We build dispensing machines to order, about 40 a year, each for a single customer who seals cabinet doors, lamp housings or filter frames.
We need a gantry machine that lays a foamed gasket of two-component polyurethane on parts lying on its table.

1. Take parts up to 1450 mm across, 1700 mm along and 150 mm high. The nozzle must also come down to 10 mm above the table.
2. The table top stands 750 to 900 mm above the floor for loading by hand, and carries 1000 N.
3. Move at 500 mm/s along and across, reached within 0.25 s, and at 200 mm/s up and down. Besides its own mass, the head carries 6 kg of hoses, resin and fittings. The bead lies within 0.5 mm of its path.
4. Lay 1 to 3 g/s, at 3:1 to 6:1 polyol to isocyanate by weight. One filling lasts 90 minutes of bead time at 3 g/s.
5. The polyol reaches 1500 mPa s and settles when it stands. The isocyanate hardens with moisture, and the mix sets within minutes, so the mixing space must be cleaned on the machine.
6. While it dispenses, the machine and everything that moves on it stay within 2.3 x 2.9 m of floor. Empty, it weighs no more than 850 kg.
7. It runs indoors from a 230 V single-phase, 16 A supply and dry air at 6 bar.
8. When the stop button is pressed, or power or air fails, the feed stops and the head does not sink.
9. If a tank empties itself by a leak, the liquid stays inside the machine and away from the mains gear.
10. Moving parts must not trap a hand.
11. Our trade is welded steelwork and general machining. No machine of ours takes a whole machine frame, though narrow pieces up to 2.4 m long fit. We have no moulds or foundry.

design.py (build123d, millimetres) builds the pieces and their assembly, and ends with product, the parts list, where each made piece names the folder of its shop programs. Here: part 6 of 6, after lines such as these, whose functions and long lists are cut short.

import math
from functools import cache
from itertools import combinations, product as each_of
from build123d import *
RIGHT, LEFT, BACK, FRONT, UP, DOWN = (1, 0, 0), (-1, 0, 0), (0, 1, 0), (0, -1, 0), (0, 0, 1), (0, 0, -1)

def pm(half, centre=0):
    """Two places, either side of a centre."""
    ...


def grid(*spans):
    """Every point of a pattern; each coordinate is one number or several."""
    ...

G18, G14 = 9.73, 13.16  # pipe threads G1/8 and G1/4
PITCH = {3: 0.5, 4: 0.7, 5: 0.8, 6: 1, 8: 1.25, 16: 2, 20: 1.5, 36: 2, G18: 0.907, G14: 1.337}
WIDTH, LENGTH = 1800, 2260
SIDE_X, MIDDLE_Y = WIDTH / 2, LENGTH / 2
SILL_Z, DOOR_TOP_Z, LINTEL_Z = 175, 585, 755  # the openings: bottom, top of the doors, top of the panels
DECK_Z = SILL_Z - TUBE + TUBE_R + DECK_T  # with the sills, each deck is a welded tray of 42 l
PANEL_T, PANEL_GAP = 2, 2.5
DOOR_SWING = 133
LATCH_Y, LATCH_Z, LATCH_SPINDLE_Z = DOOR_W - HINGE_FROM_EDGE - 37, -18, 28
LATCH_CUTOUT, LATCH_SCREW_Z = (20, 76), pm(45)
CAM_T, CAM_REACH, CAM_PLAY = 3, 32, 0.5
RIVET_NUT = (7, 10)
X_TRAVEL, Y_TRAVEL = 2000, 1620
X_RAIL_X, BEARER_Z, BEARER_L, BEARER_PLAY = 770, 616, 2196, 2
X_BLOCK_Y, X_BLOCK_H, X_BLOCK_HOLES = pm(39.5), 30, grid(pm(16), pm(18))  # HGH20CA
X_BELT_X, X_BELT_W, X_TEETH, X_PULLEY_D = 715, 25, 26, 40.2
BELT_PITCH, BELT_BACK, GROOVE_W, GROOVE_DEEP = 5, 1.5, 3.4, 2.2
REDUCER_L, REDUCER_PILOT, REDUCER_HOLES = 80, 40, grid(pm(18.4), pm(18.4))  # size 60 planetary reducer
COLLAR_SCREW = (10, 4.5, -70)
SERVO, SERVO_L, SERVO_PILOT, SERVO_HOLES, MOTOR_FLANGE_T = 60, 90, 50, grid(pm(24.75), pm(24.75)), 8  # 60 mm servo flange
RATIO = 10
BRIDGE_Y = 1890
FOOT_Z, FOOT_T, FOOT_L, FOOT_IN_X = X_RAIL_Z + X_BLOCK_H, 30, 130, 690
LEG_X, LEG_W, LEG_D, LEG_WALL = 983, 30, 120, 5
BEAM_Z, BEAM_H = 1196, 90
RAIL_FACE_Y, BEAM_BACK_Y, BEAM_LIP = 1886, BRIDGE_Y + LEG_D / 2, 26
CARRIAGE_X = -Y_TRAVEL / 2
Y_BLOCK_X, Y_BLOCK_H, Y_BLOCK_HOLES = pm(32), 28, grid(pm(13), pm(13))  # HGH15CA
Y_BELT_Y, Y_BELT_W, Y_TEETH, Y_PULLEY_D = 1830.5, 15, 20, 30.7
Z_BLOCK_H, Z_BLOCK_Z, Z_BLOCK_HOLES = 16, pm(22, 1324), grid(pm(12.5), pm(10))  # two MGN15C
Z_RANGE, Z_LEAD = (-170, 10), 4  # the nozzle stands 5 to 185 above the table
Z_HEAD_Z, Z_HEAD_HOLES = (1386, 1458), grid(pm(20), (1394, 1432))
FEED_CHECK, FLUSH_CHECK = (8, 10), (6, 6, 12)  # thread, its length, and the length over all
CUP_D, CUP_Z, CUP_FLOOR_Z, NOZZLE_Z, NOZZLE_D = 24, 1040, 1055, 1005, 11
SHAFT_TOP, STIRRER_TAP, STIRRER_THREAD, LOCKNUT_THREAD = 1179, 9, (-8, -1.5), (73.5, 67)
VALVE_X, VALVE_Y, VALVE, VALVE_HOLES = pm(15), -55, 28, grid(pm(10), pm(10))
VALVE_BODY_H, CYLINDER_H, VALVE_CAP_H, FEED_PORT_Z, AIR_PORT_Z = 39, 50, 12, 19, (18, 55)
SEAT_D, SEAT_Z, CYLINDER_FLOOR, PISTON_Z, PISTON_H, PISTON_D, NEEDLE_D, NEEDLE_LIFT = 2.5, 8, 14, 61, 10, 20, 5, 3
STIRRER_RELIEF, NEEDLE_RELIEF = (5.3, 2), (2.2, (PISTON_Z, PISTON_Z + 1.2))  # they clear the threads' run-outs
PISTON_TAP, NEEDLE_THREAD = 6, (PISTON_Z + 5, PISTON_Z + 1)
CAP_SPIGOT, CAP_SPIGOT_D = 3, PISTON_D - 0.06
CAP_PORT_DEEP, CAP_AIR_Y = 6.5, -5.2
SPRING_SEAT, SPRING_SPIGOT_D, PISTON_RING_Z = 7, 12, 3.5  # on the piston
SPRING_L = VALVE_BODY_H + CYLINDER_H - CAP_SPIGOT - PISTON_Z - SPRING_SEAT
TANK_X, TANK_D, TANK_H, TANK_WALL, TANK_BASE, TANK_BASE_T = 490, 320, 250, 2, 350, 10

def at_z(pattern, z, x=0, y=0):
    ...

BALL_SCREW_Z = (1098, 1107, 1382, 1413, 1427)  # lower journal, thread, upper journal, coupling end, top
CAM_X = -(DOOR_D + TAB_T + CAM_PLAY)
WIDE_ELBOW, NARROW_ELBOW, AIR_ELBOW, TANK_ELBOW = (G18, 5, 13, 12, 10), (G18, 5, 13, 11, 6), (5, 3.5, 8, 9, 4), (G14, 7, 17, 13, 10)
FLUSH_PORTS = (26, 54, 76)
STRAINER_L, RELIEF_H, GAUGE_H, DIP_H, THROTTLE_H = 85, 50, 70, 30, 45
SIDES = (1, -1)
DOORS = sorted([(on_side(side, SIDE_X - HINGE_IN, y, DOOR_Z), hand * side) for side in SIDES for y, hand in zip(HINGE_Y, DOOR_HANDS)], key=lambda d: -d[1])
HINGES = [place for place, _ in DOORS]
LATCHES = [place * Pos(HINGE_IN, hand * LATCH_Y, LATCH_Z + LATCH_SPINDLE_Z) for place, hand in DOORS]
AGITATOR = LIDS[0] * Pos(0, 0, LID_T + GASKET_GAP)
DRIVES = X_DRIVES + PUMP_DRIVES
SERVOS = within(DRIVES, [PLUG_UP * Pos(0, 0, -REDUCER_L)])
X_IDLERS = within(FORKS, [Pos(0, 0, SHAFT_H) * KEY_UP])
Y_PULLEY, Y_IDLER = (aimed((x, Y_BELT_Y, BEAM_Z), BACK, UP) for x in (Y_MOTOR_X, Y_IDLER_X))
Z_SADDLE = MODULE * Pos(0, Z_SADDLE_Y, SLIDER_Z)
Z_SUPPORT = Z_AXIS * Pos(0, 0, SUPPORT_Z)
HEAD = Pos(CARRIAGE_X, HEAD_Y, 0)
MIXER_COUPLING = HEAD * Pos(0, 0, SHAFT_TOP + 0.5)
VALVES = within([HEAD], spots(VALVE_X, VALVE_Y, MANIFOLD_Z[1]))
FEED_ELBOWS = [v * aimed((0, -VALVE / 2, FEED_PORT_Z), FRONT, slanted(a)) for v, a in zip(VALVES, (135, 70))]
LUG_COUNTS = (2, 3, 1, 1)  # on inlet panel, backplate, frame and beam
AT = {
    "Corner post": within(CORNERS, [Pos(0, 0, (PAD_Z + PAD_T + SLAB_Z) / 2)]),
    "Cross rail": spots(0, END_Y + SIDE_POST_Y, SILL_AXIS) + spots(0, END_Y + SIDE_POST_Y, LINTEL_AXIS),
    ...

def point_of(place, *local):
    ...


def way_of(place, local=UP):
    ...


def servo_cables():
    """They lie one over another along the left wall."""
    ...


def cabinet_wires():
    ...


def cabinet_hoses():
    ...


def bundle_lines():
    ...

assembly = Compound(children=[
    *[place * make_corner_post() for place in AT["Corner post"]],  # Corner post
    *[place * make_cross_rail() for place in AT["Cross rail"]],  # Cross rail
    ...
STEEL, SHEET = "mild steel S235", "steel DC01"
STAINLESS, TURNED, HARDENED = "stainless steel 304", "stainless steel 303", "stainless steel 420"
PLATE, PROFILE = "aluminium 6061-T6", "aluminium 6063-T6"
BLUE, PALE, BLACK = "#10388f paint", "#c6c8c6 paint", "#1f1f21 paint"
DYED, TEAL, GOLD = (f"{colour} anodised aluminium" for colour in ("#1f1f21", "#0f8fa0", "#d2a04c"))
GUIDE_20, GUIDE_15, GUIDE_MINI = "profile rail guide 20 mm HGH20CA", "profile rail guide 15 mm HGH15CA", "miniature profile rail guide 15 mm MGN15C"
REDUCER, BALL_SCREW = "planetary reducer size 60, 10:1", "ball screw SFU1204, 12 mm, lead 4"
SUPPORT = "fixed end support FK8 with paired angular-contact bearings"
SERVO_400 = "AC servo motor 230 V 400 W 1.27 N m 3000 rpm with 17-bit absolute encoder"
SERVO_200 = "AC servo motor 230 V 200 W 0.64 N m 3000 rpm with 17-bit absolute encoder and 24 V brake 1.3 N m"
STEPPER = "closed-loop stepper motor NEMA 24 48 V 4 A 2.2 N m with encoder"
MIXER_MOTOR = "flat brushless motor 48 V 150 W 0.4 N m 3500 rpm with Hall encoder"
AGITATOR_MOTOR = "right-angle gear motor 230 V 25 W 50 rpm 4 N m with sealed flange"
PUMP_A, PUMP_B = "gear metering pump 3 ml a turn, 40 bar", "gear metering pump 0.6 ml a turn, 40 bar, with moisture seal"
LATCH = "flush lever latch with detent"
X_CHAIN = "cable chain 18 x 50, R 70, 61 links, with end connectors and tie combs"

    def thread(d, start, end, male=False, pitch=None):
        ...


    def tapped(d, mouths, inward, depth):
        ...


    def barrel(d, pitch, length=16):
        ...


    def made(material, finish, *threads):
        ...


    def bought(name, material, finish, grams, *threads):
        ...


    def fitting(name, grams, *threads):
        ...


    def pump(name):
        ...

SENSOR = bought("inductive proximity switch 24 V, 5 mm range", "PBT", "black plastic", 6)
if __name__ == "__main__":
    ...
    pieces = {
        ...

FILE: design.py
        "Table slab": bought("polished sintered stone slab 2260 x 1800 x 15", "ceramic", "#f1ebdf paint", 150000),
        "Cable entry": bought("push-in cable entry plate 120 x 50 with 24 membranes, IP54", "rubber", "black rubber", 35),
        "Control panel": made(SHEET, PALE),
        "Blank panel": made(SHEET, PALE),
        "Switch panel": made(SHEET, PALE),
        "Rating panel": made(SHEET, PALE),
        "Rear panel": made(SHEET, PALE),
        "Inlet panel": made(SHEET, PALE),
        "Panel screw": {"bought": "ISO7380 M5x8"},
        "Rating plate": made(STAINLESS, "steel"),
        "Rating plate screw": {"bought": "ISO7380 M3x4"},
        "Touch screen": bought("10.1 inch touch screen 24 V 12 W", "ABS", "#2b2b2c plastic", 1000),
        "Screen clip": bought("mounting clip for the touch screen", "steel", "zinc steel", 6, *tapped(4, [(0, 22, 4.5)], FRONT, 8)),
        "Screen clip screw": {"bought": "ISO4762 M4x25"},
        "Red lamp": bought("16 mm illuminated push button 24 V, red", "PC", "#9c1c22 plastic", 14, barrel(16, 1)),
        "Green lamp": bought("16 mm illuminated push button 24 V, green", "PC", "#167a3a plastic", 14, barrel(16, 1)),
        "Emergency stop button": bought("22 mm emergency stop button, two channels 24 V", "PC", "#cf3a35 plastic", 45, barrel(22, 1.5)),
        "Start button": bought("22 mm push button 24 V, red", "PC", "#a52a30 plastic", 45, barrel(22, 1.5)),
        "Toggle switch": bought("miniature toggle switch 24 V 3 A", "PBT", "chrome", 5, thread(6, (0, 0, 6), (0, 0, -PANEL_T), True, 0.75)),
        "Toggle nut": bought("bush nut M6 x 0.75", "brass", "chrome", 0.4, thread(6, (0, 0, 0), (0, 0, 2), pitch=0.75)),
        "Isolator": bought("22 mm rotary mains isolator switch 230 V 25 A with terminal shroud", "PA6", "#c0281e plastic", 90, barrel(22, 1.5)),
        "Mains inlet": bought("keyed three-pole mains inlet socket M20, 230 V 20 A", "PA6", "black plastic", 18, barrel(20, 1.5, 14)),
        "Air inlet": bought("bulkhead air union 8 mm", "brass", "chrome", 35, barrel(16, 1, 14)),
        "Vent outlet": bought("bulkhead hose union 8 mm", "brass", "chrome", 35, barrel(16, 1, 14)),
        "Lamp nut": {"bought": "ISO4035 M16x1"},
        "Button nut": bought("ring nut M22 x 1.5", "PA6", "black plastic", 2, thread(22, (0, 0, 0), (0, 0, 6), pitch=1.5)),
        "Inlet nut": {"bought": "ISO4035 M20x1.5"},
        "Left hung door": made(SHEET, PALE),
        "Right hung door": made(SHEET, PALE),
        "Hinge pin": {"bought": "ISO2338 8x70"},
        "Hinge washer": {"bought": "NYLON M8"},
        "Latch body": bought(LATCH, "zinc", "chrome", 110, *tapped(3, grid(0, 0, [z - LATCH_SPINDLE_Z for z in LATCH_SCREW_Z]), RIGHT, 3.4)),
        "Latch lever": bought(LATCH, "zinc", "chrome", 35, *tapped(4, [(CAM_X - CAM_T + 0.3, 0, 0)], RIGHT, 11)),
        "Latch screw": {"bought": "ISO7380 M3x4"},
        "Latch cam": made(STEEL, "zinc steel"),
        "Cam screw": {"bought": "ISO7380 M4x10"},
        "Right slot cover": made(SHEET, PALE),
        "Left slot cover": made(SHEET, PALE),
        "Hose grommet": bought("oval grommet 56 x 38", "rubber", "black rubber", 3),
        "Slot cover screw": {"bought": "ISO7380 M4x8"},
        "Tray bracket": made(SHEET, PALE),
        "Rivet nut": bought("flush rivet nut M5 for a 7 mm hole", "steel", "zinc steel", 1.5, thread(5, (0, 0, 0), (0, 0, RIVET_NUT[1]))),
        "Tray bracket screw": {"bought": "ISO7380 M5x12"},
        "Chain tray": made(SHEET, BLACK),
        "Tray stud": {"bought": "STUD M4x10"},
        "Tray nut": {"bought": "ISO4032 M4"},
        "X rail": bought(GUIDE_20, "steel", "steel", 4800),
        "X block": bought(GUIDE_20, "steel", "steel", 300, *tapped(5, at_z(X_BLOCK_HOLES, X_BLOCK_H), DOWN, 6)),
        "X rail screw": {"bought": "ISO4762 M5x16"},
        "X buffer": bought("polyurethane buffer 25 x 30 M6, 90 Shore A", "polyurethane rubber", "black rubber", 24, barrel(6, 1, 10)),
        "X limit switch": SENSOR,
        "Y limit switch": SENSOR,
        "Z limit switch": SENSOR,
        "Switch screw": {"bought": "ISO4762 M3x10"},
        "Drive bracket": made(PLATE, "aluminium"),
        "Drive bracket screw": {"bought": "ISO7380 M5x16"},
        "Pump bracket": made(PLATE, "aluminium"),
        "Pump bracket screw": {"bought": "ISO7380 M5x16"},
        "Reducer housing": bought(REDUCER, "aluminium", "aluminium", 650, *tapped(5, at_z(REDUCER_HOLES, 0), DOWN, 10), *tapped(4, at_z(SERVO_HOLES, -REDUCER_L), UP, 10)),
        "Reducer input": bought(REDUCER, "steel", "steel", 130, *tapped(3, [(COLLAR_SCREW[0], -0.75, COLLAR_SCREW[2])], FRONT, 9)),
        "Collar screw": {"bought": "ISO4762 M3x12"},
        "Reducer output": bought(REDUCER, "steel", "steel", 200),
        "Reducer screw": {"bought": "ISO4762 M5x12"},
        "Servo motor": bought(SERVO_400, "aluminium", BLACK, 1000),
        "Servo rotor": bought(SERVO_400, "steel", "steel", 230),
        "Servo screw": {"bought": "ISO4762 M4x16"},
        "X pulley": bought("timing pulley 26 teeth 5M for 25 mm belt, keyed bore 14", "aluminium", "aluminium", 85, *tapped(4, [(17.5, 0, 0)], LEFT, 8)),
        "Pulley set screw": {"bought": "ISO4026 M4x8"},
        "Idler fork": made(PLATE, "aluminium"),
        "Fork screw": {"bought": "ISO7380 M5x16"},
        "X tension screw": {"bought": "ISO4762 M5x30"},
        "X idler": bought("timing idler 26 teeth 5M for 25 mm belt, bored for two 608", "aluminium", "aluminium", 70),
        "X idler axle": bought("ground axle 8 h6 x 45, a slip fit in its bearings", "steel", "steel", 18),
        "Axle set screw": {"bought": "ISO4026 M4x8"},
        "Idler washer": bought("shim ring DIN 988 8 x 12 x 1", "steel", "steel", 0.5),
        "Idler spacer": bought("bearing spacer 8 x 12 x 16 for two 608", "steel", "steel", 8),
        "Idler inner ring": {"bought": "BEARING 608"},
        "Idler outer ring": {"bought": "BEARING 608"},
        "X belt": bought("open steel-corded timing belt 5M, 25 mm wide", "TPU", "white rubber", 400),
        "X clamp block": made(PLATE, "aluminium"),
        "X clamp plate": made(PLATE, "aluminium"),
        "X clamp screw": {"bought": "ISO4762 M5x70"},
        "Foot plate": made(PLATE, "aluminium"),
        "X block screw": {"bought": "ISO4762 M5x25"},
        "Bridge post": made(PROFILE, "aluminium"),
        "Gusset": made(PLATE, "aluminium"),
        "Gusset screw": {"bought": "ISO4762 M6x20"},
        "Post screw": {"bought": "ISO4762 M6x35"},
        "Post pin": {"bought": "ISO2338 5x40"},
        "Beam": made(PROFILE, "aluminium"),
        "Idler end block": made(PLATE, "aluminium"),
        "Motor end block": made(PLATE, "aluminium"),
        "Beam screw": {"bought": "ISO4762 M6x35"},
        "Beam pin": {"bought": "ISO2338 5x40"},
        "End block screw": {"bought": "ISO4762 M6x50"},
        "Hose trunking": bought("self-adhesive trunking 30 x 30", "PVC", "#c8cacc plastic", 50),
        "Y rail": bought(GUIDE_15, "steel", "steel", 2580),
        "Y block": bought(GUIDE_15, "steel", "steel", 180, *tapped(4, at_z(Y_BLOCK_HOLES, Y_BLOCK_H), DOWN, 5)),
        "Y rail screw": {"bought": "ISO4762 M4x16"},
        "Y stop block": made(PLATE, "aluminium"),
        "Stop block screw": {"bought": "ISO4762 M4x40"},
        "Y buffer": bought("rubber buffer 16 x 20 M5", "rubber", "black rubber", 8, barrel(5, 0.8, 8)),
        "Idler holder": made(PLATE, "aluminium"),
        "Holder screw": {"bought": "ISO4762 M5x16"},
        "Y tension screw": {"bought": "ISO4762 M5x50"},
        "Y idler": bought("timing idler 20 teeth 5M for 15 mm belt, bored for two 688", "aluminium", "aluminium", 25),
        "Y idler axle": made("steel C45", "blackened steel"),
        "Small inner ring": {"bought": "BEARING 688"},
        "Small outer ring": {"bought": "BEARING 688"},
        "Beam cover": made("aluminium 5052-H32", "aluminium"),
        "Pulley guard": made("aluminium 5052-H32", "aluminium"),
        "Beam cover screw": {"bought": "ISO7380 M4x8", "finish": "blackened steel"},
        "Cover stiffener": made(STEEL, "zinc steel"),
        "Stiffener screw": {"bought": "ISO7380 M4x4", "finish": "blackened steel"},
        "Motor plate": made(PLATE, "aluminium"),
        "Motor plate screw": {"bought": "ISO4762 M4x16"},
        "Y motor": bought(STEPPER, "steel", BLACK, 720),
        "Y motor end shield": bought(STEPPER, "aluminium", "aluminium", 110),
        "Y motor encoder": bought(STEPPER, "aluminium", "aluminium", 70),
        "Y motor rotor": bought(STEPPER, "steel", "steel", 190),
        "Y motor screw": {"bought": "ISO4762 M4x14"},
        "Y pulley": bought("timing pulley 20 teeth 5M for 15 mm belt, bore 8", "aluminium", "aluminium", 35, *tapped(4, [(13, 0, 0)], LEFT, 9)),
        "Pulley support": made(PLATE, "aluminium"),
        "Pulley support screw": {"bought": "ISO4762 M5x16"},
        "Pulley inner ring": {"bought": "BEARING 608"},
        "Pulley outer ring": {"bought": "BEARING 608"},
        "Y belt": bought("open steel-corded timing belt 5M, 15 mm wide", "TPU", "white rubber", 210),
        "Saddle": made(PLATE, "aluminium"),
        "Y block screw": {"bought": "ISO4762 M4x12"},
        "Y clamp block": made(PLATE, "aluminium"),
        "Y clamp bolt": {"bought": "ISO4762 M4x30"},
        "Y clamp plate": made(PLATE, "aluminium"),
        "Y clamp screw": {"bought": "ISO4762 M4x20"},
        "Carriage wing": made(PLATE, "aluminium"),
        "Carriage plate": made(PLATE, "aluminium"),
        "Carriage screw": {"bought": "ISO4762 M6x55"},
        "Switch flag": made(SHEET, "zinc steel"),
        "Flag screw": {"bought": "ISO7380 M4x10"},
        "Z body": made(PROFILE, DYED),
        "Cable grommet": bought("push-in grommet for a 9 mm hole", "rubber", "black rubber", 0.3),
        "Z body screw": {"bought": "ISO4762 M5x12"},
        "Z rail": bought(GUIDE_MINI, "steel", "steel", 295),
        "Z block": bought(GUIDE_MINI, "steel", "steel", 59, *tapped(3, at_z(Z_BLOCK_HOLES, Z_BLOCK_H), DOWN, 4)),
        "Z rail screw": {"bought": "ISO4762 M3x10"},
        "Z saddle": made(STEEL, "zinc steel"),
        "Z block screw": {"bought": "ISO4762 M3x6"},
        "Nut block": made(PLATE, "aluminium"),
        "Nut block screw": {"bought": "ISO4762 M4x40"},
        "Z foot block": made(PLATE, DYED),
        "Z foot screw": {"bought": "ISO4762 M4x12"},
        "Z lower buffer": {"bought": "FOOT 10x3"},
        "Ball screw": bought(BALL_SCREW, "steel", "steel", 260, thread(8, (0, 0, BALL_SCREW_Z[3] - BALL_SCREW_Z[0]), (0, 0, BALL_SCREW_Z[3] - BALL_SCREW_Z[0] - 9), True, 1)),
        "Ball nut": bought(BALL_SCREW, "steel", "steel", 110),
        "Ball nut screw": {"bought": "ISO7380 M4x16"},
        "Z head block": made(PLATE, DYED),
        "Z upper buffer": {"bought": "FOOT 10x10"},
        "Y chain bracket": made(SHEET, BLACK),
        "Z head screw": {"bought": "ISO4762 M4x16"},
        "Screw support": bought(SUPPORT, "steel", "blackened steel", 100),
        "Support sleeve": bought(SUPPORT, "steel", "steel", 22),
        "Support screw": {"bought": "ISO4762 M3x16"},
        "Shaft locknut": {"bought": "ISO4035 M8x1"},
        "Z coupling": bought("jaw coupling 25 x 28, bores 6 and 11", "aluminium", "aluminium", 28, *tapped(4, grid(12.5, 0, pm(28 / 3)), LEFT, 7)),
        "Z coupling set screw": {"bought": "ISO4026 M4x6"},
        "Z motor": bought(SERVO_200, "steel", BLACK, 800),
        "Z motor end shield": bought(SERVO_200, "aluminium", "aluminium", 140),
        "Z motor encoder": bought(SERVO_200, "aluminium", "aluminium", 90),
        "Z motor rotor": bought(SERVO_200, "steel", "steel", 200),
        "Z cover": made(SHEET, BLACK),
        "Z cover screw": {"bought": "ISO7380 M3x6", "finish": "blackened steel"},
        "Z slider": made(PLATE, "aluminium"),
        "Slider screw": {"bought": "ISO4762 M5x55"},
        "Head plate": made(PLATE, "aluminium"),
        "Head plate screw": {"bought": "ISO7380 M5x16"},
        "Head pin": {"bought": "ISO2338 5x16"},
        "Bearing housing": made(PLATE, TEAL),
        "Housing screw": {"bought": "ISO4762 M5x16"},
        "Stirrer shaft": made(HARDENED, "stainless steel", thread(5, *grid(0, 0, STIRRER_THREAD), True), thread(8, *grid(0, 0, LOCKNUT_THREAD), True, 1)),
        "Slinger": bought("slinger ring 8 x 15 x 1.5", "rubber FKM", "black rubber", 0.4),
        "Stirrer inner ring": {"bought": "BEARING 608"},
        "Stirrer outer ring": {"bought": "BEARING 608"},
        "Inner spacer": made(TURNED, "stainless steel"),
        "Outer spacer": made(TURNED, "stainless steel"),
        "Lantern": made(PLATE, DYED),

        "Stirrer coupling": bought("beam coupling 19 x 25, bores 6", "aluminium", "aluminium", 15, *tapped(3, grid(9.5, 0, pm(25 / 3)), LEFT, 6.5)),
        "Stirrer set screw": {"bought": "ISO4026 M3x6"},
        "Stirrer motor": bought(MIXER_MOTOR, "aluminium", BLACK, 260),
        "Stirrer rotor": bought(MIXER_MOTOR, "steel", "steel", 150),
        "Stirrer motor screw": {"bought": "ISO4762 M4x55"},
        "Manifold": made(PLATE, TEAL, thread(20, (0, 0, -28), (0, 0, -18.3))),
        "Manifold screw": {"bought": "ISO4762 M4x35"},
        "Feed plug": {"bought": "ISO4026 M8x10", "material": "stainless steel"},
        "Cross plug": {"bought": "ISO4026 M5x5", "material": "stainless steel"},
        "Feed check valve": bought("screw-in check valve M8 with side inlet, opens at 3 bar, for 100 bar", "stainless steel", "stainless steel", 4, barrel(8, PITCH[8], FEED_CHECK[1] - 1)),
        "Flush check valve": bought("screw-in check valve M6, opens at 0.5 bar, for 100 bar", "stainless steel", "stainless steel", 1.5, barrel(6, PITCH[6], FLUSH_CHECK[1])),
        "Shaft seal": bought("spring-energised PTFE rotary seal 8 x 16 x 4.5 for 50 bar, with FKM jacket", "rubber FKM", "black rubber", 1.4),
        "Stirrer": made(TURNED, "stainless steel", thread(5, (0, 0, -STIRRER_RELIEF[1]), (0, 0, -STIRRER_TAP))),
        "Chamber seal": bought("flat seal 15 x 18.3 x 1.2", "rubber FKM", "black rubber", 0.2),
        "Mixing chamber": made(PLATE, TEAL, thread(20, (0, 0, 40.5), (0, 0, 34), True), thread(8, (0, 0, 0), (0, 0, 12))),
        "Nozzle": made("acetal (POM)", "white plastic", thread(8, (0, 0, 10.8), (0, 0, 2), True)),
        "Outlet O-ring": {"bought": "ORING 4x1.5", "material": "rubber FKM"},
        "Valve body": made(TURNED, "stainless steel"),
        "Valve foot screw": {"bought": "ISO4762 M3x35"},
        "Needle O-ring": {"bought": "ORING 5x2", "material": "rubber FKM"},
        "Gland washer": {"bought": "ISO7089 M5", "material": "stainless steel"},
        "Valve cylinder": made(PLATE, GOLD),
        "Needle": made(HARDENED, "stainless steel", thread(3, *grid(0, 0, NEEDLE_THREAD), True)),
        "Piston": made("brass C360", "brass", thread(3, (0, 0, 0), (0, 0, PISTON_TAP))),
        "Piston O-ring": {"bought": "ORING 16x2", "material": "rubber FKM"},
        "Needle spring": made(STAINLESS, "stainless steel"),
        "Cap O-ring": {"bought": "ORING 20x1.5", "material": "rubber FKM"},
        "Valve cap": made(PLATE, GOLD, thread(5, (0, 0, VALVE_CAP_H), (0, 0, -CAP_SPIGOT)), *tapped(5, [(0, -VALVE / 2, AIR_PORT_Z[1] - CYLINDER_H)], BACK, CAP_PORT_DEEP)),
        "Valve tie screw": {"bought": "ISO4762 M3x60"},
        "Stroke screw": {"bought": "ISO4026 M5x35"},
        "Stroke locknut": bought("sealing locknut M5 with polyamide ring", "steel", "zinc steel", 1.2, thread(5, (0, 0, 0), (0, 0, 4.7))),
        "Polyol elbow": bought("hose elbow G1/8 for 10 mm hose, 40 bar", "aluminium", "#2446b4 paint", 10, barrel(G18, PITCH[G18], 5)),
        "Hardener elbow": bought("hose elbow G1/8 for 6 mm hose, 40 bar", "aluminium", "#2446b4 paint", 7, barrel(G18, PITCH[G18], 5)),
        "Return plug": bought("socket plug G1/8, coated with sealant", "stainless steel", "stainless steel", 2, barrel(G18, PITCH[G18], 5.5)),
        "Air elbow": bought("push-in elbow M5 for 4 mm tube", "PBT", "black plastic", 3, barrel(5, 0.8, 3.5)),
        "Flush valve": bought("air-operated needle valve G1/8 with stroke knob", "stainless steel", "stainless steel", 190, barrel(G18, PITCH[G18], 5), *tapped(G18, [(11, 0, FLUSH_PORTS[0])], LEFT, 6), *tapped(5, grid(11, 0, FLUSH_PORTS[1:]), LEFT, 5)),
        "Flush elbow": bought("hose elbow G1/8 for 6 mm hose, stainless", "stainless steel", "stainless steel", 20, barrel(G18, PITCH[G18], 5)),
        "Blow elbow": bought("push-in elbow M5 for 4 mm tube, with check valve, stainless", "stainless steel", "stainless steel", 8, barrel(5, 0.8, 3.5)),
        "X chain bracket": made(SHEET, BLACK),
        "X chain bracket screw": {"bought": "ISO7380 M4x8"},
        "X cable chain": bought(X_CHAIN, "PA6", "black plastic", 210),
        "X chain run": bought(X_CHAIN, "PA6", "black plastic", 950),
        "Y cable chain": bought("cable chain 18 x 50, R 63, with end connectors and tie combs", "PA6", "black plastic", 1000),
        "X chain screw": {"bought": "ISO10642 M4x10"},
        "X chain nut": {"bought": "ISO4032 M4"},
        "Y chain screw": {"bought": "ISO10642 M4x10"},
        "Y chain nut": {"bought": "ISO4032 M4"},
        "Fixture plate": made(PLATE, "aluminium"),
        "Fixture ring": made(PLATE, "aluminium"),
        "Ring screw": {"bought": "ISO4762 M5x16"},
        "Fixture leg": made(PLATE, "aluminium"),
        "Leg screw": {"bought": "ISO7380 M4x12", "finish": "blackened steel"},
        "Fixture apron": made(PLATE, "aluminium"),
        "Apron screw": {"bought": "ISO7380 M4x16"},
        "Tank base": made(STAINLESS, "stainless steel"),
        "Tank shell": made(STAINLESS, "stainless steel"),
        "Tank flange": made(STAINLESS, "stainless steel"),
        "Heating mat": bought("self-adhesive double-insulated heating mat 48 V 200 W with thermostat 20 to 40 C and thermal fuse", "silicone", "#b5482a rubber", 300),
        "Tank jacket": made(STAINLESS, "stainless steel"),
        "Tank screw": {"bought": "ISO7380 M5x16"},
        "Pot screw": {"bought": "ISO7380 M5x8"},
        "Lid gasket": made("rubber FKM", "black rubber"),
        "Polyol lid": made(STAINLESS, "stainless steel"),
        "Hardener lid": made(STAINLESS, "stainless steel"),
        "Lid bolt": {"bought": "ISO4762 M8x25"},
        "Dip tube": fitting("dip tube G1/4 with hose tail", 160),
        "Spill elbow": fitting("hose elbow G1/4", 35),
        "Return throttle": fitting("return throttle G1/4 with hose tail", 110),
        "Tank air valve": fitting("dry air inlet G1/4 with stop cock, check valve and 3 bar safety valve", 150),
        "Level sensor": fitting("capacitive level sensor G1/4 24 V", 180),
        "Fill coupling": bought("dry-break coupling DN 12 on an elbow M20 x 1.5", "stainless steel", "stainless steel", 350, barrel(20, 1.5, 7)),
        "Bleed cock": fitting("bleed cock G1/4 with gauge 0 to 4 bar and hose tail", 220),
        "Agitator gasket": made("rubber FKM", "black rubber"),
        "Agitator motor": bought(AGITATOR_MOTOR, "aluminium", "#55595e paint", 2000),
        "Agitator output": bought(AGITATOR_MOTOR, "steel", "steel", 240),
        "Agitator screw": {"bought": "ISO4762 M4x16"},
        "Agitator shaft": made(STAINLESS, "stainless steel"),
        "Agitator paddle": made(STAINLESS, "stainless steel"),
        "Agitator set screw": {"bought": "ISO4026 M5x6", "material": "stainless steel"},
        "Polyol pump": pump(PUMP_A),
        "Polyol pump shaft": bought(PUMP_A, "steel", "steel", 110),
        "Hardener pump": pump(PUMP_B),
        "Hardener pump shaft": bought(PUMP_B, "steel", "steel", 110),
        "Pump coupling": bought("jaw coupling 40 x 66, keyed bores 14", "aluminium", "aluminium", 180, *tapped(5, grid(20, 0, pm(22)), LEFT, 10.7)),
        "Pump set screw": {"bought": "ISO4026 M5x10"},
        "Strainer": fitting("in-line filter G1/4, 50 micron", 380),
        "Relief valve": fitting("relief valve block G1/4, set to 35 bar", 400, *tapped(G14, [(0, 0, RELIEF_H)], DOWN, 9)),
        "Pressure sensor": fitting("pressure sensor G1/4 0 to 40 bar 24 V", 100),
        "Flush pot": bought("pressure pot 4 l for flush liquid", "stainless steel", "stainless steel", 4000),
        "Backplate": made("galvanised steel DX51D", "zinc steel"),
        "Backplate screw": {"bought": "ISO7380 M5x8"},
        "DIN rail": bought("DIN rail 35 x 7.5", "steel", "zinc steel", 170),
        "DIN rail screw": {"bought": "ISO7380 M4x5"},
        "Circuit breaker": bought("two-pole circuit breaker 230 V 16 A with 30 mA residual current trip and rail clip", "PA6", "white plastic", 230),
        "Contactor": bought("contactor 230 V 25 A, 24 V coil, with rail clip", "PA6", "#50545a plastic", 400),
        "Safety relay": bought("two-channel safety relay 24 V with rail clip", "PA6", "#e8c21c plastic", 200),
        "Control supply": bought("power supply 230 V to 24 V 10 A with rail clip", "aluminium", "aluminium", 1000),
        "Terminal strip": bought("nine fused terminal blocks 230 V with rail clip", "PA6", "#8d9094 plastic", 350),
        "Motion controller": bought("eight-axis motion controller with PLC 24 V 15 W", "steel", "#3a3d42 paint", 1100),
        "Servo drive": bought("servo drive 230 V 400 W 2.8 A, 9 A peak", "ABS", "#26282b plastic", 900),
        "Stepper drive": bought("closed-loop stepper drive 48 V 6 A", "aluminium", BLACK, 380),
        "Stirrer drive": bought("brushless drive 48 V 10 A", "aluminium", BLACK, 380),
        "Motor supply": bought("power supply 230 V to 48 V 10 A", "aluminium", "aluminium", 1100),
        "Heater supply": bought("safety isolating power supply 230 V to 48 V 10 A", "aluminium", "aluminium", 1100),
        "Unit screw": {"bought": "ISO7380 M4x6"},
        "Earth stud": {"bought": "STUD M5x12"},
        "Earth lock washer": bought("serrated lock washer DIN 6798 A M5", "spring steel", "zinc steel", 0.3),
        "Earth lug": bought("crimp ring terminal M5 for 2.5 mm2", "copper", "zinc steel", 1.5),
        "Earth nut": {"bought": "ISO4032 M5"},
        "Earth screw": {"bought": "ISO7380 M5x8"},
        "Board standoff": {"bought": "STANDOFF M3x12"},
        "Valve driver board": made("FR4", "green plastic"),
        "Board screw": {"bought": "ISO7380 M3x6"},
        "Valve bank": bought("bank of four 5/2 solenoid valves 24 V 3 W with hand overrides", "aluminium", "aluminium", 750),
        "Air set": bought("air filter, dryer, two regulators, dump valve and pressure switch 24 V", "aluminium", "#55595e paint", 900),
    }

    def every(*names):
        return [f"{name}-{k + 1}" for name in names for k in range(len(AT[name]))]

    def some(name, *numbers):
        return [f"{name}-{n}" for n in numbers]

    def share(name, k, among):
        """The copies of a piece that belong to the k-th of several like units."""
        count = len(AT[name]) // among
        return every(name)[k * count:(k + 1) * count]

    def place_of(copy):
        name, _, number = copy.rpartition("-")
        return AT[name][int(number) - 1]

    def put(copies, travel, way=None, own=UP):
        """Steps that bring copies in from a way, or else each along a direction of its own."""
        ways = {}
        for copy in every(copies) if isinstance(copies, str) else copies:
            ways.setdefault(tuple(round(v, 3) + 0 for v in way or way_of(place_of(copy), own)), []).append(copy)
        return [{"put": together, "from": list(w), "travel": travel} for w, together in ways.items()]

    def singly(copies, travel, way=None, own=UP):
        return [step for copy in (every(copies) if isinstance(copies, str) else copies) for step in put([copy], travel, way, own)]

    def screws(copies):
        first = copies if isinstance(copies, str) else copies[0].rpartition("-")[0]
        return put(copies, float(pieces[first]["bought"].rpartition("x")[2]) + 2)

    def led(copies, *moves, **more):
        """A step whose way out has several straight moves."""
        return [{"put": every(copies) if isinstance(copies, str) else copies, "path": [list(move) for move in moves], **more}]

    def rail_screws(name, blocks, along, shift):
        """The screws under the blocks go in last, with the blocks pushed along the rail."""
        covered = [s for s in every(name) if any(abs((place_of(s).position - place_of(b).position).dot(Vector(along))) < 45 for b in every(blocks))]
        aside = {b: Vector(along) * shift for b in every(blocks)}
        return screws([s for s in every(name) if s not in covered]) + [{**step, "aside": aside} for step in screws(covered)]

    def group(name, steps, travel, way):
        return [{"group": name, "steps": steps}, {"put": ["@" + name], "from": [round(v, 3) for v in way], "travel": travel}]

    def first(*copies):
        return [{"put": list(copies)}]

    def joined(kind, firsts, seconds):
        return [[a, b, kind] for a, b in zip(firsts, seconds)]

    FRAME = list(AT)[:list(AT).index("Levelling foot")]
    boxes = {copy: shape.bounding_box() for copy, shape in zip(every(*FRAME), assembly.children)}

    def seam(a, b):
        """Whether two members of the frame meet on a face."""
        shared = sorted(min(p, q) - max(u, v) for p, q, u, v in zip(boxes[a].max, boxes[b].max, boxes[a].min, boxes[b].min))
        return shared[0] > -0.01 and shared[1] > 1 and shared[2] > 15

    def side_rail(copy):
        p = place_of(copy).position
        return "Door rail-1" if p.Z < SILL_Z and p.X > 0 else "Door rail-2" if p.Z < SILL_Z else "Door rail-3" if p.X > 0 else "Tray rail-1"

    DOOR_COPIES = every("Left hung door", "Right hung door")
    DRIVE_NAMES = ("X right", "X left", "pump A", "pump B")
    PUMP_NAMES = ("Polyol pump", "Hardener pump")
    DIN_UNITS = every("Circuit breaker", "Contactor", "Safety relay", "Control supply", "Terminal strip")
    DEVICES = every("Red lamp", "Green lamp", "Emergency stop button", "Start button")

    bodies = {
        "frame": every("Corner post"),
        "bridge": every("X block", "X clamp block", "X clamp plate", "X clamp screw", "Foot plate", "X block screw", "Bridge post", "Gusset", "Gusset screw", "Post screw",
                        "Beam", "Idler end block", "Motor end block", "Beam screw", "End block screw", "Hose trunking", "Y rail", "Y rail screw", "Y stop block", "Stop block screw", "Y buffer", "Pulley guard", "Earth screw", "Y limit switch",
                        "Pulley support", "Pulley support screw", "Pulley outer ring", "Post pin", "Beam pin", "Idler holder", "Holder screw", "Y tension screw", "Y idler axle", "Beam cover", "Beam cover screw", "Cover stiffener", "Stiffener screw", "Motor plate",
                        "Motor plate screw", "Y motor", "Y motor end shield", "Y motor encoder", "Y motor screw", "Y belt", "X chain bracket", "X chain bracket screw", "Y cable chain")
        + some("Switch screw", 5, 6) + some("Small inner ring", 1, 2) + some("X chain screw", 3, 4) + some("X chain nut", 3, 4) + some("Y chain screw", 1, 2)
        + ["Earth lock washer-4", "Earth lug-7"],
        "carriage": every("Y block", "Saddle", "Y block screw", "Y clamp block", "Y clamp bolt", "Y clamp plate", "Y clamp screw", "Carriage wing", "Carriage plate", "Carriage screw",
                          "Switch flag", "Flag screw", "Z body", "Cable grommet", "Z body screw", "Z rail", "Z rail screw", "Z limit switch", "Z foot block", "Z foot screw", "Z lower buffer",
                          "Z head block", "Z upper buffer", "Y chain bracket", "Z head screw", "Screw support", "Support screw", "Z motor", "Z motor end shield", "Z motor encoder",
                          "Z cover", "Z cover screw", "Y chain nut")
        + some("Switch screw", 7, 8) + ["Small outer ring-3"] + share("Servo screw", 4, 5) + some("Y chain screw", 3, 4),
        "head": every("Z block", "Z saddle", "Z block screw", "Nut block", "Nut block screw", "Ball nut", "Ball nut screw", "Z slider", "Slider screw", "Head plate", "Head plate screw", "Head pin",
                      "Bearing housing", "Housing screw", "Stirrer outer ring", "Outer spacer", "Lantern", "Stirrer motor", "Stirrer motor screw", "Manifold", "Manifold screw", "Feed plug",
                      "Cross plug", "Feed check valve", "Flush check valve", "Blow elbow", "Shaft seal", "Chamber seal", "Mixing chamber", "Nozzle", "Outlet O-ring", "Valve body", "Valve foot screw", "Needle O-ring", "Gland washer", "Valve cylinder",
                      "Needle spring", "Cap O-ring", "Valve cap", "Valve tie screw", "Stroke screw", "Stroke locknut", "Polyol elbow", "Hardener elbow", "Return plug", "Air elbow", "Flush valve", "Flush elbow"),
        "Y pulley": every("Y motor rotor", "Y pulley", "Pulley inner ring") + ["Pulley set screw-3"],
        "Y idler": every("Y idler") + some("Small outer ring", 1, 2),
        "Z screw": every("Ball screw", "Support sleeve", "Z coupling", "Z coupling set screw", "Z motor rotor") + ["Shaft locknut-1", "Small inner ring-3"],
        "stirrer": every("Stirrer shaft", "Slinger", "Stirrer inner ring", "Inner spacer", "Stirrer coupling", "Stirrer set screw", "Stirrer rotor", "Stirrer") + ["Shaft locknut-2"],
        "agitator": every("Agitator output", "Agitator shaft", "Agitator paddle", "Agitator set screw"),
    }
    joints = [
        {"name": "X", "type": "slide", "on": "frame", "moves": "bridge", "at": [X_RAIL_X, BRIDGE_Y, FOOT_Z], "axis": BACK,
         "range": [y - BRIDGE_Y for y in pm(X_TRAVEL / 2, MIDDLE_Y)], "flexes": "X cable chain-1"},
        {"name": "Y", "type": "slide", "on": "bridge", "moves": "carriage", "at": [CARRIAGE_X, RAIL_FACE_Y, BEAM_Z], "axis": RIGHT,
         "range": [x - CARRIAGE_X for x in pm(Y_TRAVEL / 2)], "flexes": "Y cable chain-1"},
        {"name": "Z", "type": "slide", "on": "carriage", "moves": "head", "at": Z_SADDLE.position, "axis": UP, "range": Z_RANGE},
    ]
    couples, drives, stops = [], [], []

    def spindle(name, carrier, place, axis, **more):
        joints.append({"name": name, "type": "hinge", "on": carrier, "moves": name, "at": place.position, "axis": axis, **more})

    spindle("Y pulley", "bridge", Y_PULLEY, BACK)
    spindle("Y idler", "bridge", Y_IDLER, BACK)
    spindle("Z screw", "carriage", Z_SUPPORT, DOWN)
    spindle("stirrer", "head", MIXER_COUPLING, DOWN)  # clockwise from above, which tightens the stirrer on its thread
    spindle("agitator", "frame", AGITATOR, UP)
    couples += [{"follows": "Y pulley", "drive": "Y", "ratio": 360 / (Y_TEETH * BELT_PITCH), "between": ["Y pulley-1", "Y clamp plate-1"], "belt": "Y belt-1"},
                {"follows": "Y idler", "drive": "Y pulley", "between": ["Y idler-1", "Y pulley-1"], "belt": "Y belt-1"},
                {"follows": "Z screw", "drive": "Z", "ratio": 360 / Z_LEAD, "between": ["Ball screw-1", "Ball nut-1"], "unit": True}]
    for k, name in enumerate(DRIVE_NAMES):
        n = k + 1
        bodies[name + " rotor"] = [f"Servo rotor-{n}", f"Reducer input-{n}", f"Collar screw-{n}"]
        if k < 2:
            output = name + " pulley"
            bodies[output] = [f"Reducer output-{n}", f"X pulley-{n}", f"Pulley set screw-{n}"]
            bodies[name + " idler"] = [f"X idler-{n}", *share("Idler outer ring", k, 2)]
            spindle(name + " idler", "frame", X_IDLERS[k], LEFT)
            couples += [{"follows": output, "drive": "X", "ratio": 360 / (X_TEETH * BELT_PITCH), "between": [f"X pulley-{n}", f"X clamp plate-{n}"], "belt": f"X belt-{n}"},
                        {"follows": name + " idler", "drive": output, "between": [f"X idler-{n}", f"X pulley-{n}"], "belt": f"X belt-{n}"}]
        else:
            output = name
            bodies[output] = [f"Reducer output-{n}", f"Pump coupling-{k - 1}", f"{PUMP_NAMES[k - 2]} shaft-1", *share("Pump set screw", k - 2, 2)]
            drives.append({"joint": name, "by": [f"Servo motor-{n}", f"Servo rotor-{n}"], "rated": 11, "peak": 30, "speed": 1800})
        spindle(output, "frame", DRIVES[k], LEFT)
        spindle(name + " rotor", "frame", SERVOS[k], LEFT)
        couples.append({"follows": name + " rotor", "drive": output, "ratio": RATIO, "between": [f"Reducer input-{n}", f"Reducer output-{n}"], "unit": True})
    for n, name in ((1, "needle A"), (2, "needle B")):
        bodies[name] = [f"Needle-{n}", f"Piston-{n}", f"Piston O-ring-{n}"]
        joints.append({"name": name, "type": "slide", "on": "head", "moves": name, "at": point_of(VALVES[n - 1], 0, 0, PISTON_Z), "axis": UP, "range": [0, NEEDLE_LIFT]})
        stops += [{"joint": name, "at": 0, "between": [f"Needle-{n}", f"Valve body-{n}"]}, {"joint": name, "at": NEEDLE_LIFT, "between": [f"Piston-{n}", f"Stroke screw-{n}"]}]
        drives.append({"joint": name, "by": [f"Valve cylinder-{n}", f"Piston-{n}"], "rated": 120, "peak": 180, "speed": 50})
    for k, (copy, (hinge, hand)) in enumerate(zip(DOOR_COPIES, DOORS)):
        n = k + 1
        bodies[f"door {n}"] = [copy, f"Latch body-{n}", *share("Latch screw", k, 8)]
        bodies[f"latch {n}"] = [f"Latch lever-{n}", f"Latch cam-{n}", f"Cam screw-{n}"]
        spindle(f"door {n}", "frame", hinge, (0, 0, -hand), range=[0, DOOR_SWING], after={f"latch {n}": 90})
        spindle(f"latch {n}", f"door {n}", LATCHES[k], way_of(hinge, (-hand, 0, 0)), range=[0, 90], holds_by=[f"Latch body-{n}", f"Latch lever-{n}"])
        stops.append({"joint": f"door {n}", "at": 0, "between": [copy, f"Panel tab-{n}"]})

    drives += [{"joint": "X", "by": ["Servo motor-1", "Servo rotor-1"], "rated": 550, "peak": 900, "speed": 500},
               {"joint": "Y", "by": ["Y motor-1", "Y motor rotor-1"], "rated": 95, "peak": 135, "speed": 500},
               {"joint": "Z", "by": ["Z motor-1", "Z motor rotor-1"], "rated": 900, "peak": 2500, "speed": 200, "brake": True},
               {"joint": "stirrer", "by": ["Stirrer motor-1", "Stirrer rotor-1"], "rated": 0.4, "peak": 1, "speed": 21000},
               {"joint": "agitator", "by": ["Agitator motor-1", "Agitator output-1"], "rated": 4, "peak": 5, "speed": 300}]

    # The frame is MIG welded and the tanks TIG welded; the slab lies on an elastic adhesive.
    joins = [[a, b, "weld"] for a, b in combinations(boxes, 2) if seam(a, b)]
    joins += joined("weld", every("Tank shell") * 2 + every("Agitator paddle", "Rail seat"), every("Tank base", "Tank flange", "Agitator shaft", "Rail bearer"))
    joins += [["Table slab-1", rail, "glue"] for rail in every("Top rail") + every("Cross rail")[5:]]
    joins += [[pin, side_rail(pin), "press"] for pin in every("Hinge pin")]
    joins += [[stud, f"Chain tray-{k + 1}", "press"] for k in range(2) for stud in share("Tray stud", k, 2)] + [[post, "Backplate-1", "press"] for post in every("Board standoff")]
    joins += joined("press", every("Earth stud"), every("Inlet panel", "Backplate", "Floor sheet")) + [[insert, "Tray rail-1", "crimp"] for insert in every("Rivet nut")]
    joins += joined("press", every("Y idler axle", "Head pin"), ["Idler holder-1"] + some("Z slider", 1, 1))
    joins += joined("press", every("Post pin", "Beam pin") * 2, some("Bridge post", 1, 1, 2, 2) + ["Beam-1"] * 4 + some("Foot plate", 1, 1, 2, 2) + some("Idler end block", 1, 1) + some("Motor end block", 1, 1))
    joins += joined("press", some("Small inner ring", 3), every("Ball screw"))
    joins += joined("press", every("Idler outer ring", "Small outer ring"), some("X idler", 1, 1, 2, 2) + some("Y idler", 1, 1) + ["Z foot block-1"])
    joins += joined("press", every("Pulley outer ring", "Slinger"), every("Pulley support", "Stirrer shaft"))
    # Medium-strength anaerobic retaining compound holds the rings on the Y motor's shaft and the Y idler's axle; it cures before the belt is tensioned.
    joins += joined("glue", every("Pulley inner ring") + some("Small inner ring", 1, 2), every("Y motor rotor") + some("Y idler axle", 1, 1))
    joins += [["Shaft seal-1", "Manifold-1", "press"], ["Cable grommet-1", "Z body-1", "press"], ["Hose trunking-1", "Bridge post-2", "glue"]] + [[clip, "Touch screen-1", "clamp"] for clip in every("Screen clip")]
    joins += joined("glue", every("Z lower buffer", "Z upper buffer", "Heating mat"), some("Z foot block", 1, 1) + some("Z head block", 1, 1) + every("Tank shell"))
    joins += joined("clamp", every("Reducer input"), every("Servo rotor")) + [[unit, "DIN rail-1", "clamp"] for unit in DIN_UNITS]
    joins += [[leg, "Table slab-1", "rests"] for leg in every("Fixture leg")]
    joins += joined("rests", every("Tank jacket"), every("Tank base"))

    def earthing(n):
        lugs = every("Earth lug")[sum(LUG_COUNTS[:n - 1]):sum(LUG_COUNTS[:n])]
        return put([f"Earth stud-{n}"], 14, own=DOWN) + singly([f"Earth lock washer-{n}", *lugs, f"Earth nut-{n}"], 12)

    def bearing(kind, n, travel, way):
        return put([f"{kind} inner ring-{n}", f"{kind} outer ring-{n}"], travel, way)

    def servo_unit(k):
        """A bracket with its reducer and motor, built on the bench."""
        n, back = k + 1, way_of(DRIVES[k], LEFT)
        steps = first(every("Drive bracket", "Pump bracket")[k]) + put([f"Reducer {part}-{n}" for part in ("housing", "input", "output")], 60, back) + screws(share("Reducer screw", k, 6))
        steps += put([f"Servo motor-{n}", f"Servo rotor-{n}"], 40, back) + screws(share("Servo screw", k, 5)) + put([f"Collar screw-{n}"], 40)
        if k < 2:
            return steps + put([f"X pulley-{n}"], 45) + put([f"Pulley set screw-{n}"], 14)
        return steps + put([f"Pump coupling-{k - 1}"], 40)

    order = first("Cross rail-1") + put(some("Corner post", 1, 4), 80, FRONT) + put(some("Door rail", 1, 2), 80, own=RIGHT)
    order += put(some("Corner post", 2, 3), 80, BACK) + put(some("Cross rail", 2, 3, 4, 5), 80, DOWN) + put("Corner pad", 30, DOWN)
    order += put("Floor sheet", 700, UP) + put("Deck", 700, UP) + put("Pump shelf", 700, UP) + put("Side post", 80, own=RIGHT) + put(["Door rail-3"], 80, RIGHT) + put("Tray rail", 80, LEFT)
    order += put("End post", 80, own=FRONT) + put("Bearer stub", 260, UP) + put("End shelf", 220, UP) + put("Partition", 700, UP)
    order += put("Bearer cap", 220, UP) + put("Tension lug", 40, FRONT) + put("Cover tab", 190, UP) + put("Top rail", 80, UP) + put(every("Cross rail")[5:], 80, UP) + put("Panel tab", 40)
    order += earthing(3) + put("Rivet nut", 14, LEFT)
    clear = lambda copy: (0, 120 if place_of(copy).position.Y < MIDDLE_Y else -120, 0)
    for n, side in enumerate(SIDES, 1):
        order += [step for shim in share("Bearer shim", n - 1, 2) for step in led([shim], (0, 0, 5), clear(shim), (0, 0, 250))]
        order += [{"group": f"bearer {n}", "steps": first(f"Rail bearer-{n}") + put([f"Rail seat-{n}"], 20, UP)}]
        order += led([f"@bearer {n}"], (0, 0, 20), (-50 * side, 0, 0), (0, LENGTH, 0))
        order += [step for screw in share("Bearer screw", n - 1, 2) for step in led([screw], (0, 0, -90), clear(screw), (250 * side, 0, 0))]
    for n in range(1, 5):
        order += group(f"foot {n}", first(f"Levelling foot-{n}") + put([f"Foot locknut-{n}"], 70, UP), 60, DOWN)
    over_sill = (0, 0, SILL_Z - DECK_Z + 5)
    for k, lid_copy in enumerate(every("Polyol lid", "Hardener lid")):
        n, steps = k + 1, first(lid_copy)
        if k == 0:
            steps += put("Agitator gasket", 10) + put(every("Agitator motor", "Agitator output"), 50) + screws("Agitator screw")
            steps += group("paddle", first("Agitator shaft-1") + put("Agitator paddle", 20, DOWN), 40, DOWN) + screws("Agitator set screw")
        steps += put(some("Dip tube", n) + some("Level sensor", n), TANK_H + 30)
        steps += put([f"{name}-{n}" for name in ("Spill elbow", "Return throttle", "Tank air valve", "Fill coupling", "Bleed cock")], 15)
        shell = first(f"Tank base-{n}") + put([f"Tank shell-{n}"], 20) + put([f"Tank flange-{n}"], 20) + put([f"Heating mat-{n}"], 180, RIGHT) + put([f"Tank jacket-{n}"], 300, UP) + put([f"Lid gasket-{n}"], 10)
        order += [{"group": f"tank {n}", "steps": shell + group(f"lid {n}", steps, TANK_H + 30, UP) + screws(share("Lid bolt", k, 2))}]
        order += led([f"@tank {n}"], over_sill, (650, 0, 0)) + put(share("Tank screw", k, 2), 720)
    order += led("Flush pot", over_sill, (-260, 0, 0)) + led("Pot screw", (0, 0, 80), (-200, 0, 0))
    for k, copy in enumerate(DOOR_COPIES):
        n, out = k + 1, way_of(HINGES[k], RIGHT)
        steps = first(copy) + put([f"Latch body-{n}", f"Latch lever-{n}"], 40, out) + screws(share("Latch screw", k, 8))
        order += put([f"Hinge washer-{n}"], 30, out) + group(f"door {n}", steps, 60, out)
    for k, side in enumerate(SIDES):
        inward, lifted = (-230 * side, 0, 0), (0, 0, 700)
        beside = lambda copies: [copy for copy in copies if place_of(copy).position.X * side > 0]
        order += led(beside(share("Hinge pin", 0, 2)), (0, 0, 75), inward, lifted) + led(beside(share("Hinge pin", 1, 2)), (0, 0, -75), inward, lifted)
        order += led(beside(every("Latch cam")), inward, lifted) + led(beside(every("Cam screw")), inward, lifted)
        order += led([f"X rail-{k + 1}", *share("X block", k, 2)], (0, 0, 2), (-59 * side, 0, 0), (0, -LENGTH, 0))
    order += rail_screws("X rail screw", "X block", BACK, -200) + put("X buffer", 12)
    for end, way in enumerate((1, -1)):
        order += led(every("X limit switch")[end::2], (0, 0, 2), (0, 80 * way, 0), (0, 0, 200))
    order += screws(some("Switch screw", 1, 2, 3, 4))
    for k in range(2):
        n = k + 1
        order += group(f"{DRIVE_NAMES[k]} drive", servo_unit(k), 40, UP) + led(share("Drive bracket screw", k, 2), (0, 0, -60), (0, 150, 0))
        order += led([f"Idler fork-{n}"], (0, 0, 2), (0, 120, 0), (0, 0, 250)) + led(share("Fork screw", k, 2), (0, 0, -60), (0, -150, 0)) + screws([f"X tension screw-{n}"])
        order += group(f"{DRIVE_NAMES[k]} idler", first(f"X idler-{n}") + bearing("Idler", 2 * n - 1, 12, LEFT) + put([f"Idler spacer-{n}"], 28, RIGHT) + bearing("Idler", 2 * n, 12, RIGHT), 45, UP)
        order += put(share("Idler washer", k, 2), 25, UP) + put([f"X idler axle-{n}"], 50, (-SIDES[k], 0, 0)) + screws([f"Axle set screw-{n}"]) + [{"put": [f"X belt-{n}"], "in_place": "threaded"}]
        steps = first(f"Bridge post-{n}") + put([f"Gusset-{n}"], 20, own=LEFT) + screws(share("Gusset screw", k, 2)) + put([f"Foot plate-{n}"], 20, DOWN) + screws(share("Post screw", k, 2)) + put(share("Post pin", k, 2), 42, DOWN)
        order += group(f"{DRIVE_NAMES[k]} leg", steps, 230, (SIDES[k], 0, 0)) + screws(share("X block screw", k, 2))
    order += put("X clamp block", 60, own=LEFT) + put("X clamp plate", 60, own=LEFT) + screws("X clamp screw")
    for k, name in enumerate(PUMP_NAMES):
        n = k + 1
        order += group(f"{DRIVE_NAMES[k + 2]} drive", servo_unit(k + 2), 700, UP) + screws(share("Pump bracket screw", k, 4))
        steps = first(f"Pump bracket-{k + 3}") + put([f"{name}-1", f"{name} shaft-1"], 60, RIGHT) + screws(share("Reducer screw", k + 4, 6))
        steps += put([f"Strainer-{n}"], 15) + put([f"Relief valve-{n}"], 15) + put([f"Pressure sensor-{n}"], 15)
        order += group(DRIVE_NAMES[k + 2], steps, 60, RIGHT) + screws(share("Pump bracket screw", k + 2, 4)) + screws(share("Pump set screw", k, 2))
    steps = first("Backplate-1") + put("Board standoff", 16, BACK) + put("DIN rail", 20, FRONT) + screws("DIN rail screw") + singly(DIN_UNITS[::-1], 520, LEFT)
    steps += put(every("Motion controller", "Servo drive", "Stepper drive", "Stirrer drive", "Motor supply", "Heater supply"), 20, FRONT) + put(every("Valve bank", "Air set"), 20, BACK)
    order += [{"group": "backplate", "steps": steps + screws("Unit screw") + earthing(2) + put("Valve driver board", 20) + screws("Board screw")}]
    order += led(["@backplate"], (0, -150, 0), (0, 0, 700)) + put("Backplate screw", 200) + put("Cable entry", 20, own=RIGHT)
    order += put(every("Right slot cover", "Left slot cover"), 40, own=RIGHT) + screws("Slot cover screw") + put("Hose grommet", 20, LEFT) + put("Tray bracket", 30, LEFT) + screws("Tray bracket screw")
    for k, tray in enumerate(every("Chain tray")):
        order += [{"group": tray, "steps": first(tray) + put(share("Tray stud", k, 2), 14, UP)}] + led(["@" + tray], (0, 0, 10), (-90, 0, 0))
    order += put("Tray nut", 12) + put(every("X cable chain", "X chain run"), 16, UP) + put("X chain bracket", 80, LEFT) + screws("X chain bracket screw") + screws("X chain screw") + put("X chain nut", 12) + put("Table slab", 500, UP)

    steps = first("Beam-1") + [step for k in range(2) for step in put([f"Y rail-{k + 1}", *share("Y block", k, 2)], 50, FRONT)] + rail_screws("Y rail screw", "Y block", RIGHT, 200) + put("Y stop block", 30, FRONT) + screws("Stop block screw")
    steps += singly(["Earth lock washer-4", "Earth lug-7"], 12) + screws("Earth screw")
    steps += put("Y limit switch", 20) + screws(some("Switch screw", 5, 6)) + put("Idler end block", 20, RIGHT) + put("Motor end block", 20, LEFT) + screws("Beam screw") + put("Beam pin", 42, own=DOWN)
    order += group("beam", steps, 40, UP) + screws("End block screw") + put("Hose trunking", 20, BACK)
    steps = first("Idler holder-1") + put("Y idler axle", 30, FRONT)
    steps += group("Y idler", first("Y idler-1") + bearing("Small", 1, 10, FRONT) + bearing("Small", 2, 10, BACK), 30, FRONT)
    order += group("Y tensioner", steps, 80, FRONT) + screws("Holder screw") + screws("Y tension screw") + put("Y buffer", 10)
    order += put("Saddle", 50, FRONT) + screws("Y block screw") + put("Y clamp block", 30, FRONT) + screws("Y clamp bolt") + put("Y clamp plate", 30, FRONT)
    order += group("pulley support", first("Pulley support-1") + bearing("Pulley", 1, 12, FRONT), 60, FRONT) + screws("Pulley support screw") + put("Pulley guard", 40, FRONT)
    steps = first("Motor plate-1") + put(every("Y motor", "Y motor end shield", "Y motor encoder", "Y motor rotor"), 40, FRONT) + screws("Y motor screw")
    order += group("Y drive", steps + put("Y pulley", 30) + put(["Pulley set screw-3"], 14), 50, FRONT) + screws("Motor plate screw")
    order += [{"put": ["Y belt-1"], "in_place": "threaded"}] + screws("Y clamp screw")
    order += group("beam cover", first("Beam cover-1") + put("Cover stiffener", 30, BACK) + screws("Stiffener screw"), 40, FRONT) + screws("Beam cover screw")
    order += put("Carriage wing", 50, FRONT) + put("Carriage plate", 20, FRONT) + screws("Carriage screw") + put("Switch flag", 20, DOWN) + screws("Flag screw")

    order += put("Z body", 20, FRONT) + screws("Z body screw") + put("Cable grommet", 10) + put(every("Z rail", "Z block"), 30, FRONT) + rail_screws("Z rail screw", "Z block", UP, -150) + put("Z limit switch", 30) + screws(some("Switch screw", 7, 8))
    order += put("Z saddle", 20, FRONT) + screws("Z block screw") + put("Nut block", 20, FRONT) + screws("Nut block screw")
    order += group("Z foot", first("Z foot block-1") + bearing("Small", 3, 12, UP) + put("Z lower buffer", 10, UP), 30, FRONT) + screws("Z foot screw")
    order += put(every("Ball screw", "Ball nut"), 360, UP) + screws("Ball nut screw") + group("Z head", first("Z head block-1") + put("Z upper buffer", 10, DOWN), 80, UP)
    order += put("Y chain bracket", 20, BACK) + screws("Z head screw") + put(every("Screw support", "Support sleeve"), 90, UP) + screws("Support screw") + put(["Shaft locknut-1"], 60)
    order += put("Z coupling", 50) + put(every("Z motor", "Z motor end shield", "Z motor encoder", "Z motor rotor"), 40, UP) + screws(share("Servo screw", 4, 5)) + put("Z coupling set screw", 30)
    order += put("Z cover", 50, FRONT) + screws("Z cover screw") + put("Z slider", 60, FRONT) + screws("Slider screw") + put("Head pin", 18, FRONT) + put("Y cable chain", 90, BACK) + screws("Y chain screw") + put("Y chain nut", 12)

    steps = first("Stirrer shaft-1") + put("Slinger", 35, DOWN) + bearing("Stirrer", 1, 70, UP) + put("Inner spacer", 60) + put("Outer spacer", 60) + bearing("Stirrer", 2, 40, UP) + put(["Shaft locknut-2"], 30)
    steps = first("Bearing housing-1") + group("spindle", steps, 90, UP) + put("Lantern", 30) + put("Stirrer coupling", 40)
    steps += put(every("Stirrer motor", "Stirrer rotor"), 30, UP) + screws("Stirrer motor screw") + put("Stirrer set screw", 30)
    steps += group("manifold", first("Manifold-1") + put("Shaft seal", 12) + put("Feed check valve", 24) + put("Flush check valve", 64) + screws("Feed plug") + screws("Cross plug"), 30, DOWN) + screws("Manifold screw")
    steps += put("Stirrer", 30, DOWN) + put("Chamber seal", 40, DOWN) + put("Mixing chamber", 40, DOWN) + put("Nozzle", 20, DOWN)
    steps += put("Outlet O-ring", 10)
    for n in (1, 2):
        steps += group(f"valve {n}", first(f"Valve body-{n}") + put([f"Return plug-{n}"], 8), 20, UP)
    steps += screws("Valve foot screw") + put(some("Needle O-ring", 1, 3), 10) + put("Gland washer", 10) + put(some("Needle O-ring", 2, 4), 10) + put("Valve cylinder", 20)
    for n in (1, 2):
        steps += group(f"needle {n}", first(f"Piston-{n}") + put([f"Needle-{n}"], 10, DOWN) + put([f"Piston O-ring-{n}"], 10), 90, UP)
    steps += put("Needle spring", 25) + put("Cap O-ring", 10) + put("Valve cap", 10) + screws("Valve tie screw") + screws("Stroke screw") + put("Stroke locknut", 12)
    steps += put("Flush valve", 10) + put(every("Polyol elbow", "Hardener elbow", "Flush elbow", "Air elbow", "Blow elbow"), 10) + put("Head plate", 20, BACK) + screws("Housing screw")
    order += group("mixing head", steps, 40, FRONT) + screws("Head plate screw")

    order += group("control panel", first("Control panel-1") + put("Touch screen", 50, FRONT) + put("Screen clip", 10) + screws("Screen clip screw")
                   + put(DEVICES, 65) + put(every("Lamp nut")[:6] + some("Button nut", 1, 2), 60), 80, FRONT)
    order += group("inlet panel", first("Inlet panel-1") + put(every("Isolator", "Mains inlet", "Air inlet", "Vent outlet"), 70) + put(every("Lamp nut")[6:] + ["Button nut-3", "Inlet nut-1"], 70) + earthing(1), 80, BACK)

    order += group("switch panel", first("Switch panel-1") + put("Toggle switch", 20, BACK) + put("Toggle nut", 20), 40, FRONT)
    order += group("rating panel", first("Rating panel-1") + put("Rating plate", 10, FRONT) + screws("Rating plate screw"), 30, FRONT)
    order += put(every("Blank panel", "Rear panel"), 30, own=FRONT) + screws("Panel screw")
    steps = first("Fixture plate-1") + put("Fixture ring", 20) + screws("Ring screw") + put("Fixture leg", 20, DOWN) + screws("Leg screw") + put("Fixture apron", 20, own=FRONT) + screws("Apron screw")
    order += group("fixture", steps, 20, UP)

    def bead(seconds, spin, **axes):
        """One side of a gasket, with stirrer and pumps running at 5:1."""
        return {"move": {**axes, "stirrer": 1440 * spin, "pump A": 360 * spin, "pump B": 360 * spin, "agitator": 180 * spin}, "seconds": seconds, "steady": True}

    product = {
        "name": "gasket foam dispensing gantry machine",
        "yearly": 40,
        "pieces": {name: spec if "bought" in spec else {"folder": name.lower().replace(" ", "_"), **spec} for name, spec in pieces.items()},
        "bodies": bodies,
        "joins": joins,
        "joints": joints,
        "stops": stops,
        "couples": couples,
        "drives": drives,
        "springs": [{"copy": f"Needle spring-{k + 1}", "from": [name, point_of(v, 0, 0, PISTON_Z + SPRING_SEAT)], "to": ["head", point_of(v, 0, 0, PISTON_Z + SPRING_SEAT + SPRING_L)]}
                    for k, (name, v) in enumerate(zip(("needle A", "needle B"), VALVES))],
        "tools": [{"on": "Nozzle-1", "at": point_of(HEAD, 0, 0, NOZZLE_Z), "payload_kg": 6}],
        "carries": [{"on": ["Table slab-1"], "newtons": 1000}],
        # 230 V 13 A: inlet socket, isolator, 16 A breaker with a 30 mA trip; earth to inlet panel, backplate, frame and beam. The breaker feeds the 24 V supply and the contactor.
        # Behind the contactor, each by a fused terminal: five servo drives (X right, X left, Z, pump A, pump B; 2.8 A each, 9 A peak), the motors' 48 V supply, the heaters' 48 V supply and the agitator; one terminal is spare.
        # The heaters' 48 V 10 A, isolated from all else: two heating mats (4.2 A each).
        # 48 V 10 A: the stepper drive (Y, 4 A, one cable with its encoder) and the brushless drive (stirrer, 4 A, one cable with its Hall sensors).
        # 24 V 10 A: controller, touch screen, safety relay and, through that relay, the valve driver board. The board switches four solenoid valves (needle A, needle B, solvent, drying air) and the Z brake, whose pair lies in the Z motor's cable.
        # Each servo has a power and an encoder cable to its own drive; a bus joins the drives to the controller. Every cable leaves the mains compartment by an entry plate, and no hose enters it.
        # Buttons, toggle, eight limit switches (one of each axis is its home), two level and two pressure sensors and the air set's pressure switch go to the controller's inputs; under 5 bar of air, or when a feed loses pressure, it stops the pumps.
        # The stop button has two channels to the safety relay, which drops the contactor and the board: the drives lose power, the brake falls in and air shuts the needles.
        # Without air their springs shut them, and hold them against the relief valves' 35 bar. The check valves, 3 bar, hold the galleries full between shots.
        # The flush pot holds solvent, which goes straight into the chamber and is blown out with air; both valves can also be worked by hand at the bank.
        # Polyol runs in 10 x 8 and isocyanate in 6 x 4 braided PTFE hose for 40 bar, smooth inside and convoluted outside, for bends down to R25: at 3 ml/s and 1200 mPa s the polyol loses 0.36 bar a metre, and the relief valve opens near 5000 mPa s.
        "cables": cabinet_wires() + servo_cables() + cabinet_hoses() + bundle_lines(),
        "order": order,
        "tolerances": {"together": [["Foot plate", "Bridge post"], ["Beam", "Idler end block"], ["Beam", "Motor end block"], ["Z slider", "Head plate"]]},
        "show": [{"move": {"X": -600, "Y": 260}, "seconds": 1.2}, {"move": {"Z": -167, "stirrer": 720}, "seconds": 0.6}, {"move": {"needle A": 3, "needle B": 3}, "seconds": 0.2},
                 bead(1.2, 1, Y=820), bead(1, 2, X=-1080), bead(1.2, 3, Y=260), bead(1, 4, X=-600), {"move": {"needle A": 0, "needle B": 0, "Z": 0}, "seconds": 0.6}],
        "spec": {"grams": 670000, "volts": 230, "watts": 3000, "size": [2 * LEG_X + LEG_W, None, Z_HEAD_Z[1] + SERVO_L],
                 "hot": {mat: 55 for mat in every("Heating mat")},
                 "loads": [{"in": shell, "bar": 3} for shell in every("Tank shell")],
                 "flows": [{"of": fluid, "bar": 40, "in": point_of(feed, 4, 0, size[3]), "out": point_of(HEAD, 0, 0, NOZZLE_Z + 2), "open": {needle: NEEDLE_LIFT}, "shut": {needle: 0}, "bore": 1.5}
                           for fluid, feed, size, needle in zip(("polyol", "isocyanate"), FEED_ELBOWS, (WIDE_ELBOW, NARROW_ELBOW), ("needle A", "needle B"))]},
    }
